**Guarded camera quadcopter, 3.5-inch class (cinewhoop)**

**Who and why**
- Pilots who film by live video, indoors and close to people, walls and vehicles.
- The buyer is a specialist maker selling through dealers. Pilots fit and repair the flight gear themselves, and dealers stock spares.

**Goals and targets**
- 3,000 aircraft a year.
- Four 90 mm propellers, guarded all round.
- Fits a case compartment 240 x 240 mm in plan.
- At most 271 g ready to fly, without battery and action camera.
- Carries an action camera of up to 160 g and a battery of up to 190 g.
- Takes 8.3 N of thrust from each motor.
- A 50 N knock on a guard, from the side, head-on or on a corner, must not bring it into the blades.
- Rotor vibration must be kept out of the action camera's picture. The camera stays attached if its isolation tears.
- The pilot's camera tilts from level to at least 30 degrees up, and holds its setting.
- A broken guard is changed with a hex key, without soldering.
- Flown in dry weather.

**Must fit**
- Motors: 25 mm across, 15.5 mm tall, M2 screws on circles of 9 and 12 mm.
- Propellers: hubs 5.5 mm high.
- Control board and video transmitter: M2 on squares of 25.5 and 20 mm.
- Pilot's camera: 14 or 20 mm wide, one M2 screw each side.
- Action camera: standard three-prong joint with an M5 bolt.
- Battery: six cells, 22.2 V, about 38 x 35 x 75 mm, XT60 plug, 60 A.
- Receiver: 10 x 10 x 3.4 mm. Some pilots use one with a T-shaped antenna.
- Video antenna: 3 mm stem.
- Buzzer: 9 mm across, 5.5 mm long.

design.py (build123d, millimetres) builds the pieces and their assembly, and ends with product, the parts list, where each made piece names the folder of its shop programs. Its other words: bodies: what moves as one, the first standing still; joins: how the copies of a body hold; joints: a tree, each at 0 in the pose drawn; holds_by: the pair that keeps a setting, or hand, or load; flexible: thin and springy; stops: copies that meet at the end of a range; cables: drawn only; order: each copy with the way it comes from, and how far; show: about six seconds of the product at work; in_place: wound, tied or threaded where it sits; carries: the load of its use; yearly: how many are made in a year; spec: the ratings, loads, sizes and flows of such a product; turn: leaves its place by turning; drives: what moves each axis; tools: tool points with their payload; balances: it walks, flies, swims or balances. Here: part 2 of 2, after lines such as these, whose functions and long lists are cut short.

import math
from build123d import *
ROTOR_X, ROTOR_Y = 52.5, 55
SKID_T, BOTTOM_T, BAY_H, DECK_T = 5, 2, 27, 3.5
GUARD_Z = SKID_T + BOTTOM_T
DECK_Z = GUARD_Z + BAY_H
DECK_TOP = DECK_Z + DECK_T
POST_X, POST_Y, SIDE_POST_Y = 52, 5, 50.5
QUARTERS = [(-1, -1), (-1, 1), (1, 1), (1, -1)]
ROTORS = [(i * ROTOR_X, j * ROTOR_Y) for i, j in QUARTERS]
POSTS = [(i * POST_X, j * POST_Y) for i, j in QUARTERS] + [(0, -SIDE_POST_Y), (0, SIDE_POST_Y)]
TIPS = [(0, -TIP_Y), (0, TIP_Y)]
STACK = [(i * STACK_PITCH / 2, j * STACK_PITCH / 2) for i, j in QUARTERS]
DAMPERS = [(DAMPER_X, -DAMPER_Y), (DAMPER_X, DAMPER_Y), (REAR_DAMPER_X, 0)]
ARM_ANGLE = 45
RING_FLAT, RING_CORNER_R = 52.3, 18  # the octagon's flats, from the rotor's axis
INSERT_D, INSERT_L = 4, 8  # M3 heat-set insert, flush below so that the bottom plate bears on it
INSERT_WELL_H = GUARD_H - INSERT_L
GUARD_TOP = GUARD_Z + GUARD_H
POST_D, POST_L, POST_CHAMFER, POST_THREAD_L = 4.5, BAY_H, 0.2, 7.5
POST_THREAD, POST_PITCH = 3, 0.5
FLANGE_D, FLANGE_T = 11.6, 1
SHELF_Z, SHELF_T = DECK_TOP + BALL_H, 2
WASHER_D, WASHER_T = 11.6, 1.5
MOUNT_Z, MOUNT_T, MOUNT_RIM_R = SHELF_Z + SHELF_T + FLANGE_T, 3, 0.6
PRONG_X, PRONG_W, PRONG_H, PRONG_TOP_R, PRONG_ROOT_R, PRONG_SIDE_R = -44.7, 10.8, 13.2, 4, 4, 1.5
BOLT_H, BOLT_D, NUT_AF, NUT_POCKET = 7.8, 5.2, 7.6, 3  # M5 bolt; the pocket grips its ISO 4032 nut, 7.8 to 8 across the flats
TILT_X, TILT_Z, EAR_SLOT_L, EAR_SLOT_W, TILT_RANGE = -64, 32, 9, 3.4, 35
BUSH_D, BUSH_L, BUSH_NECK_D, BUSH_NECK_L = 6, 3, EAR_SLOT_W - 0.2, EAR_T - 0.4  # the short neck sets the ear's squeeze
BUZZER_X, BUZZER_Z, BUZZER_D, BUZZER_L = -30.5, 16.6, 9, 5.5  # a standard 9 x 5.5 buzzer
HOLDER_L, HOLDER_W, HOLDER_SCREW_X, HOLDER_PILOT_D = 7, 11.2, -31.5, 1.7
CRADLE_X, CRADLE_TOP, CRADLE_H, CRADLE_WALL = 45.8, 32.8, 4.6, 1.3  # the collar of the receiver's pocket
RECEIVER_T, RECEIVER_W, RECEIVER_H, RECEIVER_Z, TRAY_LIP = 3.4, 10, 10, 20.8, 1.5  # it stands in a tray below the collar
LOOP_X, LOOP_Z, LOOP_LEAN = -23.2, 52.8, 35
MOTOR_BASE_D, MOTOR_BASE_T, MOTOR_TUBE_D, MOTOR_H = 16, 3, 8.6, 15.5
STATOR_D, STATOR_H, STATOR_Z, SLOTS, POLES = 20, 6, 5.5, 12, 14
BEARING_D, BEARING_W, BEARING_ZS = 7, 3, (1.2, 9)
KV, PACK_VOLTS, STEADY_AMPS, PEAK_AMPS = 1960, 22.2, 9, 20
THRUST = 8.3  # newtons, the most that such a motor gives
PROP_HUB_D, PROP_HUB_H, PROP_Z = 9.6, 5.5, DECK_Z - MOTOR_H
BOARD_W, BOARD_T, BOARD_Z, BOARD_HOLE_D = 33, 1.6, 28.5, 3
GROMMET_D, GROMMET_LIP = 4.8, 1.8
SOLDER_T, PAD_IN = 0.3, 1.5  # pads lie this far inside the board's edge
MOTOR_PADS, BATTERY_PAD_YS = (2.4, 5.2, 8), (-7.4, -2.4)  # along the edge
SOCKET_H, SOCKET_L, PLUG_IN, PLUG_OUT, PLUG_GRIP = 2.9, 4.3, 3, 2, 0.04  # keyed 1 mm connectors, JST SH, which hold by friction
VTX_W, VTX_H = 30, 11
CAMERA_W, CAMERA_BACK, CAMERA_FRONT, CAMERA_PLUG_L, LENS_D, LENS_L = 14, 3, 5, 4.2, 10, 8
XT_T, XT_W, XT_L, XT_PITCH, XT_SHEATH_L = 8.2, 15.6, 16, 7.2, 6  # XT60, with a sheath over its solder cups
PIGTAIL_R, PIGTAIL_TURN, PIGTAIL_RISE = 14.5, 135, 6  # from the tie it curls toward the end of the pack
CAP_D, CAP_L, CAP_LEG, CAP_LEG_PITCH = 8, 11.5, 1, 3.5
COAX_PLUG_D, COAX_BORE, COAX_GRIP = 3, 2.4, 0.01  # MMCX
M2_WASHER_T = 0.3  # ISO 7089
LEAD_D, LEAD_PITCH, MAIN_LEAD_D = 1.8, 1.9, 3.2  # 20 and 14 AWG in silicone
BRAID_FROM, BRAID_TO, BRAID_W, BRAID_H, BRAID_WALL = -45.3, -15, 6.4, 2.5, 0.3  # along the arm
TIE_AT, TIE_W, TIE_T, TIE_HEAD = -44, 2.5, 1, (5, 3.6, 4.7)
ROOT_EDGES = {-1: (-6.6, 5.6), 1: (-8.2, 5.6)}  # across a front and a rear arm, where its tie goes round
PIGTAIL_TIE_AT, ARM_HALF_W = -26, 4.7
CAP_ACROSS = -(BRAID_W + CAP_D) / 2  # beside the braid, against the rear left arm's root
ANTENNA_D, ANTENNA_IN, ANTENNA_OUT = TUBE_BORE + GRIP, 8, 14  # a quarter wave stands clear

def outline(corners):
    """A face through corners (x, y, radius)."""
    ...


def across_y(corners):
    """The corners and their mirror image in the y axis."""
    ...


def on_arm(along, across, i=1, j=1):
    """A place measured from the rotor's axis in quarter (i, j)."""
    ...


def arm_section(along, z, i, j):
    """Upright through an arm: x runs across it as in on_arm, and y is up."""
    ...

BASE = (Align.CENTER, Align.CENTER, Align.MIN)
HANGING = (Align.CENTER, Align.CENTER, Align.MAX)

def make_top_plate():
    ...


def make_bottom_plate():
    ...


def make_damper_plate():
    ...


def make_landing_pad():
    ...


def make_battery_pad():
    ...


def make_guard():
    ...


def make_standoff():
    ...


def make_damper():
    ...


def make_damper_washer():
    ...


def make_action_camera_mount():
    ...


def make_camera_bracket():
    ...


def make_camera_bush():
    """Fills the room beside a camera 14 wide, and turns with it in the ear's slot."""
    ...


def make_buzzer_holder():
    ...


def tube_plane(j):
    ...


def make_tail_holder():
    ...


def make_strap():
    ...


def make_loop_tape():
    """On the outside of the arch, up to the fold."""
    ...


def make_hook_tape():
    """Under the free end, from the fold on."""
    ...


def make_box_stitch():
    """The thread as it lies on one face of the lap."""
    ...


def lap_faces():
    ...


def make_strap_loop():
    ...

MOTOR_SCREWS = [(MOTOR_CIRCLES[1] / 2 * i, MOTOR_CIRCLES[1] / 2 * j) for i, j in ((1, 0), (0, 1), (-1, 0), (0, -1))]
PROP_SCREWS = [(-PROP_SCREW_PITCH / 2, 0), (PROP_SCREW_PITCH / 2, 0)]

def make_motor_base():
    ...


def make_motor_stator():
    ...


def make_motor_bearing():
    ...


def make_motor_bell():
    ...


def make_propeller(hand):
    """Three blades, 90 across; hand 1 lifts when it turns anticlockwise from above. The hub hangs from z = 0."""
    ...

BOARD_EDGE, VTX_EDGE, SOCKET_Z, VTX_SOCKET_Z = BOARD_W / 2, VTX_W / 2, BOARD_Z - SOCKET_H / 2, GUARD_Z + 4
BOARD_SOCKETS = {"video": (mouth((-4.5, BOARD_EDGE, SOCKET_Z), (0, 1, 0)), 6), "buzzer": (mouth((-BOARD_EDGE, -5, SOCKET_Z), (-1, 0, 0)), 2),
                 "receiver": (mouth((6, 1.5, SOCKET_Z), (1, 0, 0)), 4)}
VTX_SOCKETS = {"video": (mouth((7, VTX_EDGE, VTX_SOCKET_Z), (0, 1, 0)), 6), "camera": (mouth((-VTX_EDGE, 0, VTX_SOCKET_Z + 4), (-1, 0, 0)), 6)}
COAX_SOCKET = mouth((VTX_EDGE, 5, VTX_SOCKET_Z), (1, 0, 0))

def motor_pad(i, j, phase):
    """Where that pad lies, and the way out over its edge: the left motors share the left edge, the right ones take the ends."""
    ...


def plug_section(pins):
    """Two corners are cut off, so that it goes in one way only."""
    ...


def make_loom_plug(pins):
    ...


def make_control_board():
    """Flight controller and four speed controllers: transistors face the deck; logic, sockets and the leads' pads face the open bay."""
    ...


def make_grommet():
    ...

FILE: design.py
def make_video_transmitter():
    with BuildPart() as unit:
        with BuildSketch():
            RectangleRounded(VTX_W, VTX_W, 2.5)
        extrude(amount=VTX_H)
        with Locations((0, 0, VTX_H)):
            with GridLocations(0, 3, 1, 7):  # cooling fins
                Box(VTX_W, 1.4, 1, align=HANGING, mode=Mode.SUBTRACT)
        with Locations(*STACK):
            Cylinder(1, 5, align=BASE, mode=Mode.SUBTRACT)
        for place, pins in VTX_SOCKETS.values():
            extrude(Pos(0, 0, -GUARD_Z) * place.location * plug_section(pins), -PLUG_IN, mode=Mode.SUBTRACT)
        with Locations(Pos(0, 0, -GUARD_Z) * COAX_SOCKET.location):
            Cylinder(COAX_BORE / 2, PLUG_IN, align=HANGING, mode=Mode.SUBTRACT)
    return unit.part


def make_pilot_camera():
    """About its tilt axis; it looks toward -x."""
    with BuildPart() as camera:
        with Locations((CAMERA_BACK, 0, 0)):
            Box(CAMERA_BACK + CAMERA_FRONT, CAMERA_W, CAMERA_W, align=(Align.MAX, Align.CENTER, Align.CENTER))
        fillet(camera.edges().filter_by(Axis.X), 1.5)
        with Locations((CAMERA_BACK, 0, DECK_Z - TILT_Z)):  # its plug, which meets the top plate when it looks level
            Box(CAMERA_PLUG_L, 4, 4, align=(Align.MIN, Align.CENTER, Align.MAX))
        with Locations(Plane((-CAMERA_FRONT, 0, 0), z_dir=(-1, 0, 0))):
            Cylinder(LENS_D / 2 - 1, LENS_L, align=BASE)
            with Locations((0, 0, LENS_L)):
                Cylinder(LENS_D / 2, LENS_L / 2, align=HANGING)
                Cone(LENS_D / 4, LENS_D / 2 - 1, 0.6, align=HANGING, mode=Mode.SUBTRACT)
        for j in (-1, 1):
            with Locations(Plane((0, j * CAMERA_W / 2, 0), z_dir=(0, j, 0))):
                Cylinder(1, 3.5, align=HANGING, mode=Mode.SUBTRACT)
    return camera.part


def make_receiver():
    with BuildPart() as receiver:
        Box(RECEIVER_T, RECEIVER_W, RECEIVER_H, align=BASE)
        fillet(receiver.edges().filter_by(Axis.Z), 0.6)
    return receiver.part


def make_buzzer():
    with BuildPart() as buzzer:
        Cylinder(BUZZER_D / 2, BUZZER_L, align=BASE)
        chamfer(buzzer.edges().filter_by(GeomType.CIRCLE), 0.4)
        Cylinder(1, 2, align=BASE, mode=Mode.SUBTRACT)
    return buzzer.part


def make_battery_plug():
    """Its leads come in at z = 0."""
    t, w = XT_T / 2, XT_W / 2
    with BuildPart() as plug:
        shell = outline(across_y([(t, -w, 0.5), (t, w - 2.7, 0.5), (t - 2.7, w, 0.5)]))
        extrude(offset(shell, -0.3, mode=Mode.PRIVATE), XT_SHEATH_L)
        extrude(Pos(0, 0, XT_SHEATH_L) * shell, XT_L)
        extrude(Pos(0, 0, XT_SHEATH_L + XT_L) * offset(shell, -0.8, mode=Mode.PRIVATE), -XT_L / 2, mode=Mode.SUBTRACT)
        with GridLocations(0, XT_PITCH, 1, 2):
            Cylinder(1.75, XT_SHEATH_L + XT_L - 1, align=BASE)
        with Locations([(i * t, 0, XT_SHEATH_L + z) for i in (-1, 1) for z in (2, 4, 6)]):  # finger grooves
            Box(0.8, XT_W / 2, 1, mode=Mode.SUBTRACT)
    return plug.part


def make_capacitor():
    """Its legs are cropped, for two flexible leads."""
    with BuildPart() as capacitor:
        Cylinder(CAP_D / 2, CAP_L)
        fillet(capacitor.edges().filter_by(GeomType.CIRCLE), 0.6)
        with GridLocations(CAP_LEG_PITCH, 0, 2, 1):
            with Locations((0, 0, CAP_L / 2)):
                Cylinder(0.3, CAP_LEG, align=BASE)
    return capacitor.part


def make_antenna_plug():
    with BuildPart() as plug:
        Cylinder((COAX_BORE + COAX_GRIP) / 2, PLUG_IN, align=HANGING)
        Cylinder(COAX_PLUG_D / 2, PLUG_OUT, align=BASE)
    return plug.part


def make_video_antenna():
    with BuildPart() as antenna:
        with Locations((0, 0, -ANTENNA_IN)):
            Cylinder(ANTENNA_D / 2, ANTENNA_IN + ANTENNA_OUT, align=BASE)
        fillet(antenna.edges().filter_by(GeomType.CIRCLE), 0.8)
    return antenna.part


def make_lead_braid():
    """Flattened round three leads, under a face at y = 0."""
    with BuildPart() as braid:
        with BuildSketch():
            with Locations((0, -BRAID_H / 2)):
                SlotOverall(BRAID_W, BRAID_H)
                SlotOverall(BRAID_W - 2 * BRAID_WALL, BRAID_H - 2 * BRAID_WALL, mode=Mode.SUBTRACT)
        extrude(amount=(BRAID_TO - BRAID_FROM) / 2, both=True)
    return braid.part


BRAID_UNDERSIDE = [(0.5 - BRAID_W / 2, -DECK_T - BRAID_H, 0), (BRAID_W / 2 - 0.5, -DECK_T - BRAID_H, 0)]


def root_bundle(end):
    """An arm's root, whose top is y = 0, and its braid."""
    low, high = ROOT_EDGES[end]
    return [*BRAID_UNDERSIDE, (high, -DECK_T, 0), (high, 0, 0), (low, 0, 0), (low, -DECK_T, 0)]


def capacitor_bundle():
    """A rear arm's root and its braid, and the can that lies against both."""
    r, y = CAP_D / 2, -DECK_T - CAP_D / 2
    flat = r * math.tan(math.radians(22.5))
    can = [(CAP_ACROSS - r, y + flat, 1), (CAP_ACROSS - r, y - flat, r - 0.1), (CAP_ACROSS - flat, y - r, r - 0.1), (CAP_ACROSS + flat, y - r, 1)]
    return [can[-1], *root_bundle(1)[1:-1], *can[:-1]]


def pigtail_bundle():
    """A rear arm, with its braid below and the two battery leads on top."""
    d, w = MAIN_LEAD_D, ARM_HALF_W
    return [*BRAID_UNDERSIDE, (w, -DECK_T, 0), (w, 0, 0), (d - 0.4, d, 1), (0.4 - d, d, 1), (-w, 0, 0), (-w, -DECK_T, 0)]


def make_cable_tie(corners):
    """Drawn shut round that bundle, with its head on the first side."""
    a, b = (Vector(c[:2]) for c in corners[:2])
    with BuildPart() as tie:
        with BuildSketch():
            offset(outline(corners), TIE_T)
            add(outline(corners), mode=Mode.SUBTRACT)
        extrude(amount=TIE_W / 2, both=True)
        with Locations(Plane((a + b) / 2, x_dir=b - a)):
            Box(*TIE_HEAD, align=(Align.CENTER, Align.MAX, Align.CENTER))
    return tie.part


# ================================================================ standard fasteners
def make_button_screw(d, length):
    head_d, head_h, key = {2: (3.5, 1.3, 1.3), 2.5: (4.7, 1.4, 1.5), 3: (5.7, 1.65, 2)}[d]
    with BuildPart() as screw:
        with BuildSketch(Plane.XZ):
            with BuildLine():
                Polyline((head_d * 0.22, head_h), (0, head_h), (0, -length), (d * 0.39, -length), (d / 2, d * 0.12 - length), (d / 2, 0), (head_d / 2, 0), (head_d / 2, 0.25))
                RadiusArc((head_d * 0.22, head_h), (head_d / 2, 0.25), head_d * 0.55)
            make_face()
        revolve(axis=Axis.Z)
        with BuildSketch(Plane.XY.offset(head_h)):
            RegularPolygon(key / 2, 6, major_radius=False)
        extrude(amount=-head_h * 0.65, mode=Mode.SUBTRACT)
    return screw.part


def make_tapping_screw(d, length, head_d=4.2, head_h=1.8):
    with BuildPart() as screw:
        Cylinder(head_d / 2, head_h, align=BASE)
        fillet(screw.edges().group_by(Axis.Z)[-1], 0.8)
        Cylinder(d / 2, length, align=HANGING)
        with Locations((0, 0, head_h)):
            Box(2, 0.5, 1, align=HANGING, mode=Mode.SUBTRACT)
            Box(0.5, 2, 1, align=HANGING, mode=Mode.SUBTRACT)
    return screw.part


def make_nut(d, flats, height, collar=0):
    with BuildPart() as nut:
        with BuildSketch():
            RegularPolygon(flats / 2, 6, major_radius=False)
        extrude(amount=height)
        Cylinder(flats / 2 - 0.2, height + collar, align=BASE)
        Hole(d / 2)
    return nut.part


def make_ring(outside, bore, height, align=BASE):
    with BuildPart() as ring:
        Cylinder(outside / 2, height, align=align)
        Hole(bore / 2)
    return ring.part


# ================================================================ assembly
DOWN = (180, 0, 0)
MOTORS = [Location((x, y, DECK_Z), DOWN) for x, y in ROTORS]
WASHER_Z = DECK_Z - FLANGE_T - WASHER_T
CAMERA_SIDES = [Plane((TILT_X, j * CAMERA_W / 2, TILT_Z), z_dir=(0, j, 0)).location for j in (-1, 1)]
BUSH_END = BUSH_L + BUSH_NECK_L
BUZZER_BACK = BUZZER_X + HOLDER_L / 2 + 1
BRAIDS = [arm_section((BRAID_FROM + BRAID_TO) / 2, DECK_Z, i, j) for i, j in QUARTERS]
TIES = [arm_section(TIE_AT, DECK_TOP, i, j) for i, j in QUARTERS]
CAPACITOR = TIES[3] * Pos(CAP_ACROSS, -DECK_T - CAP_D / 2, 0)


def on_pigtail(turn, aside=0):
    """Place and heading after so many degrees of its curl, aside to the left of its middle."""
    part, heading = turn / PIGTAIL_TURN, Vector(1, 0).rotate(Axis.Z, ARM_ANGLE + turn)
    centre = Vector(*on_arm(PIGTAIL_TIE_AT + TIE_W / 2, PIGTAIL_R), DECK_TOP + MAIN_LEAD_D / 2 + PIGTAIL_RISE * part ** 2)
    climb = 2 * PIGTAIL_RISE * part / (PIGTAIL_R * math.radians(PIGTAIL_TURN))
    return centre + heading.rotate(Axis.Z, -90) * (PIGTAIL_R - aside), heading + Vector(0, 0, climb)


PLUG_FOOT, PLUG_WAY = on_pigtail(PIGTAIL_TURN)
BATTERY_PLUG = Plane(PLUG_FOOT, x_dir=PLUG_WAY.cross(Vector(0, 0, 1)).cross(PLUG_WAY), z_dir=PLUG_WAY).location
VIDEO_SOCKETS = [BOARD_SOCKETS["video"][0], VTX_SOCKETS["video"][0], VTX_SOCKETS["camera"][0]]

if __name__ == "__main__":
    guard, standoff, damper, damper_washer = make_guard(), make_standoff(), make_damper(), make_damper_washer()
    motor_base, stator, bearing, bell = make_motor_base(), make_motor_stator(), make_motor_bearing(), make_motor_bell()
    clockwise, anticlockwise, grommet, bush = make_propeller(-1), make_propeller(1), make_grommet(), make_camera_bush()
    m2x6, m2x8, m2x14, m25x25 = make_button_screw(2, 6), make_button_screw(2, 8), make_button_screw(2, 14), make_button_screw(2.5, 25)
    m3x8, video_plug, box_stitch = make_button_screw(3, 8), make_loom_plug(6), make_box_stitch()
    m2_nut, lock_nut = make_nut(2, 4, 1.6, 0.6), make_nut(2.5, 5, 2, 0.75)
    m2_washer = make_ring(5, 2.2, M2_WASHER_T)
    insert, braid, front_tie = make_ring(INSERT_D, 3, INSERT_L, HANGING), make_lead_braid(), make_cable_tie(root_bundle(-1))
    assembly = Compound(children=[
        Location((0, 0, DECK_Z)) * make_top_plate(),  # Top plate-1
        Location((0, 0, SKID_T)) * make_bottom_plate(),  # Bottom plate-1
        Location((0, 0, 0)) * make_landing_pad(),  # Landing pad-1
        Location((0, -ROTOR_Y, GUARD_Z)) * guard,  # Guard-1
        Location((0, ROTOR_Y, GUARD_Z), (0, 0, 180)) * guard,  # Guard-2
        *[Location((x, y, GUARD_TOP - INSERT_WELL_H)) * insert for x, y in TIPS],  # Guard insert
        *[Location((x, y, SKID_T), DOWN) * m3x8 for x, y in TIPS],  # Guard screw
        *[Location((x, y, GUARD_Z)) * standoff for x, y in POSTS],  # Standoff
        *[Location((x, y, DECK_TOP)) * m3x8 for x, y in POSTS],  # Top screw
        *[Location((x, y, SKID_T), DOWN) * m3x8 for x, y in POSTS],  # Bottom screw
        *[Location((x, y, DECK_TOP)) * damper for x, y in DAMPERS],  # Damper
        Location((0, 0, SHELF_Z)) * make_damper_plate(),  # Damper plate-1
        Location((0, 0, MOUNT_Z)) * make_action_camera_mount(),  # Action camera mount-1
        *[Location((x, y, MOUNT_Z + MOUNT_T)) * m25x25 for x, y in DAMPERS],  # Damper screw
        *[Location((x, y, WASHER_Z)) * damper_washer for x, y in DAMPERS],  # Damper washer
        *[Location((x, y, WASHER_Z), DOWN) * lock_nut for x, y in DAMPERS],  # Damper nut
        Location((0, 0, 0)) * make_camera_bracket(),  # Camera bracket-1
        Location((0, 0, 0)) * make_tail_holder(),  # Tail holder-1
        Location((0, 0, 0)) * make_buzzer_holder(),  # Buzzer holder-1
        Location((HOLDER_SCREW_X, 0, SKID_T), DOWN) * make_tapping_screw(2.2, 6.5),  # Holder screw-1
        Location((BUZZER_BACK - BUZZER_L, 0, BUZZER_Z), (0, 90, 0)) * make_buzzer(),  # Buzzer-1
        Location((0, 0, DECK_TOP)) * make_battery_pad(),  # Battery pad-1
        Location((0, 0, 0)) * make_strap(),  # Strap-1
        Location((0, 0, 0)) * make_loop_tape(),  # Loop tape-1
        Location((0, 0, 0)) * make_hook_tape(),  # Hook tape-1
        *[face * box_stitch for face in lap_faces()],  # Box stitch
        Location((LOOP_X, 0, LOOP_Z), (0, -90 - LOOP_LEAN, 0)) * make_strap_loop(),  # Strap loop-1
        *[place * motor_base for place in MOTORS],  # Motor base
        *[place * stator for place in MOTORS],  # Motor stator
        *[place * Pos(0, 0, z) * bearing for place in MOTORS for z in BEARING_ZS],  # Motor bearing
        *[place * bell for place in MOTORS],  # Motor bell
        *[Location((x + u, y + v, DECK_TOP)) * m2x6 for x, y in ROTORS for u, v in MOTOR_SCREWS],  # Motor screw
        *[Location((x, y, PROP_Z)) * clockwise for x, y in ROTORS[0::2]],  # Clockwise propeller
        *[Location((x, y, PROP_Z)) * anticlockwise for x, y in ROTORS[1::2]],  # Anticlockwise propeller
        *[Location((x + u, y + v, PROP_Z - PROP_HUB_H), DOWN) * m2x8 for x, y in ROTORS for u, v in PROP_SCREWS],  # Propeller screw
        Location((0, 0, BOARD_Z)) * make_control_board(),  # Control board-1
        *[Location((x, y, BOARD_Z)) * grommet for x, y in STACK],  # Grommet
        *[Location((x, y, DECK_TOP)) * m2x14 for x, y in STACK],  # Board screw
        *[Location((x, y, BOARD_Z - GROMMET_LIP), DOWN) * m2_nut for x, y in STACK],  # Board nut
        CAPACITOR * make_capacitor(),  # Capacitor-1
        BATTERY_PLUG * make_battery_plug(),  # Battery plug-1
        *[place * braid for place in BRAIDS],  # Lead braid
        *[place * front_tie for place in TIES[:2]],  # Front tie
        TIES[2] * make_cable_tie(root_bundle(1)),  # Rear tie-1
        TIES[3] * make_cable_tie(capacitor_bundle()),  # Capacitor tie-1
        arm_section(PIGTAIL_TIE_AT, DECK_TOP, 1, 1) * make_cable_tie(pigtail_bundle()),  # Battery lead tie-1
        tube_plane(1).location * make_video_antenna(),  # Video antenna-1
        Location((0, 0, GUARD_Z)) * make_video_transmitter(),  # Video transmitter-1
        *[Location((x, y, SKID_T), DOWN) * m2x6 for x, y in STACK],  # Transmitter screw
        Location((CRADLE_X, 0, RECEIVER_Z)) * make_receiver(),  # Receiver-1
        *[socket.location * video_plug for socket in VIDEO_SOCKETS],  # Video plug
        BOARD_SOCKETS["buzzer"][0].location * make_loom_plug(2),  # Buzzer plug-1
        BOARD_SOCKETS["receiver"][0].location * make_loom_plug(4),  # Receiver plug-1
        COAX_SOCKET.location * make_antenna_plug(),  # Antenna plug-1
        Location((TILT_X, 0, TILT_Z)) * make_pilot_camera(),  # Pilot camera-1
        *[side * bush for side in CAMERA_SIDES],  # Camera bush
        *[side * Pos(0, 0, BUSH_END) * m2_washer for side in CAMERA_SIDES],  # Camera washer
        *[side * Pos(0, 0, BUSH_END + M2_WASHER_T) * m2x8 for side in CAMERA_SIDES],  # Camera screw
    ])


# ================================================================ product
def copies(name, count, first=1):
    return [f"{name}-{k}" for k in range(first, first + count)]


def m2_button(length, patch=True):
    return {"bought": f"button head screw M2x{length}" + " with locking patch" * patch, "material": "steel", "finish": "blackened steel",
            "threads": [{"male": True, "d": 2, "pitch": 0.4, "from": [0, 0, 0], "to": [0, 0, -length]}]}


def m2_tapped(start, end):
    return {"male": False, "d": 2, "pitch": 0.4, "from": list(start), "to": list(end)}


PLATE = {"material": "aluminium 7075-T6", "finish": "#2e3036 anodised"}
LAMINATE = {"material": "carbon fibre laminate", "finish": "#1e2023 plastic"}
TEAL = {"material": "TPU", "finish": "#10e0ea plastic"}
MOTOR = f"brushless outrunner motor 2006, {KV} KV, 6S, {PEAK_AMPS} A, shaft 1.5"
PROPELLER = {"material": "PC", "finish": "clear", "grams": 2.3}
CABLE_TIE = {"bought": "cable tie 2.5 x 100, nylon, 80 N", "material": "pa66", "finish": "black plastic", "grams": 0.2, "flexible": True}
TAPE = {"material": "fabric", "finish": "black fabric"}
SEWN_ON = ["Loop tape-1", "Hook tape-1", "Box stitch-1", "Box stitch-2"]
TIE_NAMES = ["Front tie-1", "Front tie-2", "Rear tie-1", "Capacitor tie-1", "Battery lead tie-1"]
BOARD_PLUGS = ["Video plug-1", "Buzzer plug-1", "Receiver plug-1"]
VTX_PLUGS = {"Video plug-2": VIDEO_SOCKETS[1], "Video plug-3": VIDEO_SOCKETS[2], "Antenna plug-1": COAX_SOCKET}
ROTOR_NAMES = ["front left", "front right", "rear right", "rear left"]
PROPELLERS = ["Clockwise propeller-1", "Anticlockwise propeller-1", "Clockwise propeller-2", "Anticlockwise propeller-2"]
TORQUE_PER_AMP = 60 / (2 * math.pi * KV)
UP, BELOW = [0, 0, 1], [0, 0, -1]
BOARD_TOP = BOARD_Z + BOARD_T


def cable(d, colour, *points):
    """Through (point, direction) on the frame, or (point, direction, body)."""
    return {"d": d, "finish": f"{colour} rubber", "through": [[body[0] if body else "frame", list(Vector(p)), list(Vector(way).normalized())] for p, way, *body in points]}


def from_plug(socket, aside=0, way=1):
    """The back of the plug in that socket, heading out of it, or with way -1 into it."""
    return socket.from_local_coords((aside, 0, PLUG_OUT)), socket.z_dir * way


def motor_lead(i, j, phase):
    """From the stator, through the braid under the arm, and round the board's edge to its pad on the open face."""
    across, inward = (1 - phase) * LEAD_PITCH, Vector(-i, -j)
    pad = motor_pad(i, j, phase)[0] + Vector(0, 0, BOARD_Z - SOLDER_T - LEAD_D / 2)
    x, y, stagger, way = (10.9, 21.2, 1.5, (-i, 0.2, -0.8)) if j < 0 else (16.9, 16.9, 2.3, (0.3 * i, -1, -0.7))
    bend = (i * (x + LEAD_PITCH * phase), j * (y - stagger * phase), BOARD_Z + BOARD_T / 2)
    return cable(LEAD_D, "black", ((*on_arm(-8.8, across, i, j), DECK_Z - STATOR_Z + 1.6), (-i, -j, 0.9)),
                 *[((*on_arm(along, across, i, j), DECK_Z - BRAID_H / 2), inward) for along in (BRAID_TO, BRAID_FROM)], (bend, way), (pad, (-i, -j * 0.9, 0)))


def battery_lead(k, colour):
    """From its pad up through the rear window, clear of the propellers, over the deck to the tie that takes any pull, and on to the plug."""
    side, y = 2 * k - 1, BATTERY_PAD_YS[k]
    pad, top = BOARD_Z - SOLDER_T - MAIN_LEAD_D / 2, DECK_TOP + MAIN_LEAD_D / 2
    tied = [((*on_arm(PIGTAIL_TIE_AT + along, side * MAIN_LEAD_D / 2), top), (1, 1, 0)) for along in (-TIE_W / 2, TIE_W / 2)]
    curl = [on_pigtail(PIGTAIL_TURN * part, side * (MAIN_LEAD_D + (XT_PITCH - MAIN_LEAD_D) * part / 2) / 2) for part in (1 / 3, 2 / 3, 1)]
    return cable(MAIN_LEAD_D, colour, ((BOARD_EDGE - 4, y, pad), (1, 0, 0)), ((BOARD_EDGE + 2, y, pad), (1, 0, 0)),
                 ((32.5 - side * 2, 8, 35.5), (0.05, 1, 0.8)), ((29.6 - side * 1.8, 21.6, top + 2.2), (-0.3, 1, -0.1)), *tied, *curl)


def capacitor_lead(k, colour):
    """Flexible, so that the board floats on its grommets while the can is tied to the frame."""
    leg = (CAPACITOR * Pos((1 - 2 * k) * CAP_LEG_PITCH / 2, 0, CAP_L / 2)).position
    return cable(1, colour, (leg, (-1, 1, 0)), ((BOARD_EDGE - 1.5, BATTERY_PAD_YS[k], BOARD_TOP + SOLDER_T + 0.5), (-1, 1, 0)))


def buzzer_lead(k, colour):
    """An upright S from its plug down to the buzzer's back."""
    aside, x, low = k - 0.5, BUZZER_BACK + 5, BUZZER_Z + 0.3
    return cable(0.8, colour, from_plug(BOARD_SOCKETS["buzzer"][0], aside), ((x, -5 - aside, SOCKET_Z), (-1, 0, 0)), ((x, -3.5 - aside, (SOCKET_Z + low) / 2), (1, 0, 0)),
                 ((x, -2 - aside, low), (-1, 0, 0)), ((BUZZER_BACK, -2 - aside, low), (-1, 0, 0)))


def put(names, way, travel=30):
    return {"put": names, "from": way, "travel": travel}


product = {
    "name": "3.5-inch pusher cinewhoop",
    "yearly": 3000,
    "pieces": {
        "Top plate": {"folder": "top_plate", **PLATE},
        "Bottom plate": {"folder": "bottom_plate", **LAMINATE},
        "Damper plate": {"folder": "damper_plate", **LAMINATE},
        "Guard": {"folder": "guard", "material": "PC", "finish": "#3c434b translucent plastic"},
        "Standoff": {"folder": "standoff", "material": "aluminium 7075-T6", "finish": "dark grey anodised",
                     "threads": [{"male": False, "d": POST_THREAD, "pitch": POST_PITCH, "from": [0, 0, z], "to": [0, 0, abs(z - POST_THREAD_L)]} for z in (0, POST_L)]},
        "Damper": {"folder": "damper", "material": "silicone", "finish": "black rubber"},
        "Damper washer": {"folder": "damper_washer", **TEAL},
        "Action camera mount": {"folder": "action_camera_mount", **TEAL},
        "Camera bracket": {"folder": "camera_bracket", **TEAL},
        "Camera bush": {"folder": "camera_bush", "material": "aluminium 7075-T6", "finish": "black anodised"},
        "Tail holder": {"folder": "tail_holder", **TEAL},
        "Buzzer holder": {"folder": "buzzer_holder", **TEAL},
        "Battery pad": {"folder": "battery_pad", "material": "rubber EPDM", "finish": "black rubber"},
        "Landing pad": {"folder": "landing_pad", "material": "foam", "finish": "black rubber"},
        "Strap": {"folder": "strap", "material": "fabric", "finish": "#24262b fabric"},
        "Loop tape": {"bought": "sew-on loop tape, 12 wide", **TAPE},
        "Hook tape": {"bought": "sew-on hook tape, 12 wide", **TAPE},
        "Box stitch": {"bought": "bonded nylon sewing thread, Tex 70", **TAPE},
        "Strap loop": {"bought": "welded rectangular ring for 12 webbing, wire 2", "material": "stainless steel 304", "finish": "chrome", "grams": 1.2},
        "Top screw": {"bought": "ISO7380 M3x8 with locking patch", "finish": "stainless steel"},
        "Bottom screw": {"bought": "ISO7380 M3x8 with locking patch", "finish": "stainless steel"},
        "Guard screw": {"bought": "ISO7380 M3x8 with locking patch", "finish": "blackened steel"},
        "Guard insert": {"bought": "INSERT M3x8", "finish": "nickel"},
        "Damper screw": {"bought": "ISO7380 M2.5x25", "finish": "stainless steel"},
        "Damper nut": {"bought": "ISO10511 M2.5"},
        "Holder screw": {"bought": "TAPPING 2.2x6.5"},
        "Buzzer": {"bought": "active buzzer 9 x 5.5, 5 V, 30 mA", "finish": "black plastic", "grams": 0.8},
        "Motor base": {"bought": MOTOR, "material": "aluminium 7075", "finish": "black anodised", "grams": 2,
                       "threads": [m2_tapped((x, y, 0), (x, y, MOTOR_BASE_T)) for x, y in MOTOR_SCREWS]},
        "Motor stator": {"bought": MOTOR, "material": "copper on silicon steel", "finish": "copper", "grams": 9},
        "Motor bearing": {"bought": MOTOR, "material": "bearing steel", "finish": "steel", "grams": 0.4},
        "Motor bell": {"bought": MOTOR, "material": "aluminium and steel", "finish": "black anodised", "grams": 8,
                       "threads": [m2_tapped((x, y, MOTOR_H), (x, y, MOTOR_H - 3.3)) for x, y in PROP_SCREWS]},
        "Motor screw": m2_button(6),
        "Clockwise propeller": {"bought": "three-blade propeller 90 mm, T-mount, clockwise", **PROPELLER},
        "Anticlockwise propeller": {"bought": "three-blade propeller 90 mm, T-mount, anticlockwise", **PROPELLER},
        "Propeller screw": m2_button(8),
        "Control board": {"bought": "F7 flight controller with four 40 A speed controllers, 6S, 25.5 x 25.5", "material": "FR4", "finish": "#20242a plastic", "grams": 10},
        "Grommet": {"bought": "M2 flight controller grommet", "material": "silicone", "finish": "black rubber", "grams": 0.15},
        "Board screw": m2_button(14, patch=False),
        "Board nut": {"bought": "ISO10511 M2"},
        "Capacitor": {"bought": "low-ESR capacitor 220 uF 35 V, 8 x 11.5", "finish": "black plastic", "grams": 1.3},
        "Battery plug": {"bought": "XT60 plug with sheath, 60 A", "material": "PA6", "finish": "black plastic", "grams": 4},
        "Lead braid": {"bought": "braided cable sleeve 4, flattened", "material": "PET", "finish": "black fabric", "grams": 0.1, "flexible": True},
        **dict.fromkeys(["Front tie", "Rear tie", "Capacitor tie", "Battery lead tie"], CABLE_TIE),
        **{name: {"bought": f"JST SH plug, {pins} pins, 1 A", "material": "pa66", "finish": "black plastic", "grams": 0.05}
           for name, pins in (("Video plug", 6), ("Receiver plug", 4), ("Buzzer plug", 2))},
        "Antenna plug": {"bought": "MMCX plug", "material": "brass", "finish": "brass", "grams": 0.2},
        "Video antenna": {"bought": "whip antenna 5.8 GHz, stem 3, with coaxial lead", "finish": "black plastic", "grams": 0.6},
        "Video transmitter": {"bought": "digital video transmitter 5.8 GHz, 9 V, 25.5 x 25.5", "material": "aluminium", "finish": "black anodised", "grams": 18,
                              "threads": [m2_tapped((x, y, 0), (x, y, 5)) for x, y in STACK]},
        "Transmitter screw": m2_button(6),
        "Receiver": {"bought": "radio receiver 2.4 GHz with ceramic antenna, 5 V", "finish": "black plastic", "grams": 0.8},
        "Pilot camera": {"bought": "FPV camera 14 x 14, with M2 brass inserts", "finish": "black plastic", "grams": 3.5,
                         "threads": [m2_tapped((0, j * CAMERA_W / 2, 0), (0, j * (CAMERA_W / 2 - 3.5), 0)) for j in (-1, 1)]},
        "Camera washer": {"bought": "ISO7089 M2"},
        "Camera screw": m2_button(8),
    },
    "bodies": {
        "frame": ["Top plate-1"],
        **{f"{name} rotor": [f"Motor bell-{k + 1}", PROPELLERS[k], *copies("Propeller screw", 2, 2 * k + 1)] for k, name in enumerate(ROTOR_NAMES)},
        "camera": ["Pilot camera-1", *copies("Camera bush", 2), *copies("Camera washer", 2), *copies("Camera screw", 2)],
    },
    "joins": [
        ["Battery pad-1", "Top plate-1", "glue"], ["Landing pad-1", "Bottom plate-1", "glue"],
        *[[sewn, "Strap-1", "sew"] for sewn in SEWN_ON], ["Strap-1", "Strap loop-1", "linked"],  # the box stitch shuts the ring into the strap's fixed end
        ["Strap-1", "Top plate-1", "tie"],  # threaded through the slots and the ring, and closed by its tapes
        ["Guard insert-1", "Guard-1", "press"], ["Guard insert-2", "Guard-2", "press"],  # knurled, and pressed in hot
        *[["Camera bracket-1", post, "press"] for post in copies("Standoff", 2)], *[["Tail holder-1", post, "press"] for post in copies("Standoff", 2, 3)],
        ["Buzzer-1", "Buzzer holder-1", "press"], ["Receiver-1", "Tail holder-1", "press"], ["Video antenna-1", "Tail holder-1", "press"],
        *[[plug, "Control board-1", "press"] for plug in BOARD_PLUGS], *[[plug, "Video transmitter-1", "press"] for plug in VTX_PLUGS],
        *[[tie, held, "tie"] for tie, braid in zip(TIE_NAMES, [*copies("Lead braid", 4), "Lead braid-3"]) for held in ("Top plate-1", braid)],
        ["Capacitor tie-1", "Capacitor-1", "tie"],
    ],

    "joints": [
        *[{"name": name, "type": "hinge", "on": "frame", "moves": f"{name} rotor", "at": [x, y, DECK_Z - STATOR_Z], "axis": UP} for name, (x, y) in zip(ROTOR_NAMES, ROTORS)],
        # It tilts, and slides forward in the ears' slots; the squeezed ears hold both settings.
        {"name": "pilot camera", "type": "turn-slide", "on": "frame", "moves": "camera", "at": [TILT_X, 0, TILT_Z], "axis": [-1, 0, 0], "about": [0, 1, 0],
         "range": {"slide": [0, (EAR_SLOT_L - BUSH_NECK_D) / 2], "turn": [0, TILT_RANGE]}, "holds_by": ["Camera washer-1", "Camera bracket-1"]},
    ],
    "stops": [{"joint": "pilot camera.turn", "at": end, "between": ["Pilot camera-1", "Top plate-1"]} for end in (0, TILT_RANGE)],
    # Direct drive; the speed is that without load, which the propellers bring down by about a tenth
    "drives": [{"joint": name, "by": [f"Motor stator-{k + 1}", f"Motor bell-{k + 1}"], "rated": round(STEADY_AMPS * TORQUE_PER_AMP, 3),
                "peak": round(PEAK_AMPS * TORQUE_PER_AMP, 3), "speed": round(KV * PACK_VOLTS * 6), "brake": False} for k, name in enumerate(ROTOR_NAMES)],
    "tools": [{"on": "Action camera mount-1", "at": [PRONG_X, 0, MOUNT_Z + MOUNT_T + BOLT_H], "payload_kg": 0.16}],
    "balances": True,
    # Pack, 22.2 V, 60 A at most: the pilot's six-cell battery, XT60 plug, a tied pigtail of two 14 AWG leads to the board's pads, capacitor across them.
    # As on such aircraft there is no fuse: the board measures the pack's amps at its shunt, and backs the throttle off at the plug's 60 A.
    # That is 27 N of thrust, four times the flying weight, and leaves any one motor its peak for steering. The buzzer sounds when the pack runs low.
    # Motors, 20 A peak each: one of the board's four 40 A bridges, three 20 AWG leads in a braid. Back EMF gives position, the bridge brakes.
    # 9 V, 2 A, from the board: video transmitter (0.9 A), by a loom with its serial line. It feeds the camera through its video cable, and the antenna by coax.
    # 5 V, 2 A, from the board: receiver (four-core loom) and buzzer (two leads, switched low side). Gyroscope and shunt are on the board.
    # What runs to the bottom plate is plugged, and cut so short that no slack reaches a blade; the plate still stands 10 off, which frees the guards.
    # The camera's cable and the coax run along the middle, captive between the paired standoffs, and are plugged in with the plate tilted open.
    # Stop: the radio's arming switch or loss of signal shuts all four bridges; pulling the plug isolates everything.
    "cables": [
        *[motor_lead(i, j, phase) for i, j in QUARTERS for phase in range(3)],
        *[lead(k, colour) for lead in (battery_lead, capacitor_lead, buzzer_lead) for k, colour in enumerate(("black", "dark red"))],
        cable(2, "black", from_plug(VIDEO_SOCKETS[0]), ((1.2, 29.5, (SOCKET_Z + VTX_SOCKET_Z) / 2), (0.7, 0, -1)), from_plug(VIDEO_SOCKETS[1], way=-1)),
        cable(1.6, "black", from_plug(VIDEO_SOCKETS[2]), ((-22, 2, 17), (-1, 0.9, 0.9)), ((BUZZER_BACK - 1.5, 5.6, 20.4), (-1, 0.2, 0.2)), ((-35, 5.2, 20.3), (-1, -0.25, -0.15)),
              ((-POST_X - 1.3, 0, GUARD_TOP - 1.4), (-1, 0, 0)), ((-58.3, 0, GUARD_TOP + 3.6), UP), ((TILT_X + CAMERA_BACK + 3, 0, DECK_Z - 4), (-0.3, 0, 1), "camera")),
        cable(1.6, "black", from_plug(BOARD_SOCKETS["receiver"][0]), ((18, 1.5, 22.5), (1, 0, -0.5)), ((CRADLE_X - 5.5, -1, RECEIVER_Z - 5.5), (1, 0, 0)),
              ((CRADLE_X, -1, RECEIVER_Z), UP)),
        cable(1.2, "black", from_plug(COAX_SOCKET), ((29, 2.8, VTX_SOCKET_Z - 2), (1, -0.2, 0)), ((40, 1.3, 16), (1, -0.1, 0.6)),
              ((POST_X + 1, 0.2, GUARD_TOP + 1.2), (1, 0, 0.1)), (tube_plane(1).origin - tube_plane(1).z_dir * ANTENNA_IN, tube_plane(1).z_dir)),
    ],
    "order": [
        {"put": ["Top plate-1"]},
        {"group": "nose", "steps": [
            {"put": ["Camera bracket-1"]}, put(copies("Standoff", 2), BELOW),
            put(["Camera bush-1"], [0, 1, 0], 5), put(["Camera bush-2"], [0, -1, 0], 5), put(["Pilot camera-1"], [-1, 0, 0]),
            *[put([f"{name}-{k}"], [0, j, 0]) for name in ("Camera washer", "Camera screw") for k, j in ((1, -1), (2, 1))]]},
        {"group": "tail", "steps": [
            {"put": ["Tail holder-1"]}, put(copies("Standoff", 2, 3), BELOW), put(["Receiver-1"], UP), put(["Video antenna-1"], list(tube_plane(1).z_dir))]},
        put(["@nose"], BELOW, 40), put(["@tail"], BELOW, 40), put(copies("Standoff", 2, 5), BELOW), put(copies("Top screw", 6), UP),
        put(copies("Damper", 3), UP), put(["Damper plate-1"], UP), put(["Action camera mount-1"], UP),
        put(copies("Damper screw", 3), UP, 45), put(copies("Damper washer", 3), BELOW), put(copies("Damper nut", 3), BELOW),
        put(["Battery pad-1"], UP),
        put(["Strap loop-1"], UP), *[{"put": [name], "in_place": "threaded"} for name in ["Strap-1", *SEWN_ON]],  # sewn together beforehand
        {"group": "board", "steps": [{"put": ["Control board-1"]}, put(copies("Grommet", 4), UP)]},  # with the capacitor's leads soldered on
        put(["@board"], BELOW), put(copies("Board screw", 4), UP, 45), put(copies("Board nut", 4), BELOW), put(["Capacitor-1"], BELOW),
        *[put([f"Motor base-{k + 1}", f"Motor stator-{k + 1}", *copies("Motor bearing", 2, 2 * k + 1), f"Motor bell-{k + 1}"], BELOW) for k in range(4)],
        put(copies("Motor screw", 16), UP), {"put": copies("Lead braid", 4), "in_place": "threaded"},
        put(["Battery plug-1"], UP), {"put": TIE_NAMES, "in_place": "tied"},  # once its leads and the motors' are soldered
        put(["Receiver plug-1"], list(BOARD_SOCKETS["receiver"][0].z_dir), PLUG_IN + 1),
        *[{"group": f"guard {k}", "steps": [{"put": [f"Guard-{k}"]}, put([f"Guard insert-{k}"], UP)]} for k in (1, 2)],
        put(["@guard 1"], BELOW), put(["@guard 2"], BELOW),  # each over the feet of three standoffs, with the aircraft on its back
        {"group": "underside", "steps": [
            {"put": ["Bottom plate-1"]}, put(["Video transmitter-1"], UP), put(copies("Transmitter screw", 4), BELOW),
            {"group": "buzzer", "steps": [{"put": ["Buzzer holder-1"]}, put(["Buzzer-1"], [1, 0, 0])]}, put(["@buzzer"], UP), put(["Holder screw-1"], BELOW),
            *[put([plug], list(socket.z_dir), PLUG_IN + 1) for plug, socket in VTX_PLUGS.items()]]},
        put(["@underside"], BELOW), put(copies("Bottom screw", 6), BELOW), put(copies("Guard screw", 2), BELOW), put(["Landing pad-1"], BELOW),
        {"put": ["Video plug-1"], "path": [[0, 12, 0], [0, 0, 60]]},  # reached through the side window,
        {"put": ["Buzzer plug-1"], "path": [[-PLUG_IN - 1, 0, 0], [-20, -20, -3], [0, 0, -40]]},  # and through the front left duct
        put(PROPELLERS, BELOW), put(copies("Propeller screw", 8), BELOW),
    ],
    "show": [
        {"move": {"pilot camera.turn": TILT_RANGE}, "seconds": 1},
        {"move": {"pilot camera.turn": 20}, "seconds": 0.5},
        *[{"move": {name: turns * 360 * (-1) ** (k + 1) for k, name in enumerate(ROTOR_NAMES)}, "seconds": seconds, "steady": True} for turns, seconds in ((1, 1.5), (6, 3))],
    ],
    "carries": [{"on": ["Battery pad-1"], "newtons": 1.9}, {"on": ["Action camera mount-1"], "newtons": 1.6}],
    "spec": {"grams": 271, "size": [212, 217, None], "volts": PACK_VOLTS,
             "loads": [*[{"on": "Top plate-1", "newtons": THRUST, "way": UP, "at": [x, y, DECK_Z]} for x, y in ROTORS],
                       {"on": "Guard-1", "newtons": 50, "way": [1, 1, 0], "at": [*on_arm(RING_FLAT, 0, -1, -1), GUARD_TOP - 3]}]},  # a knock
}
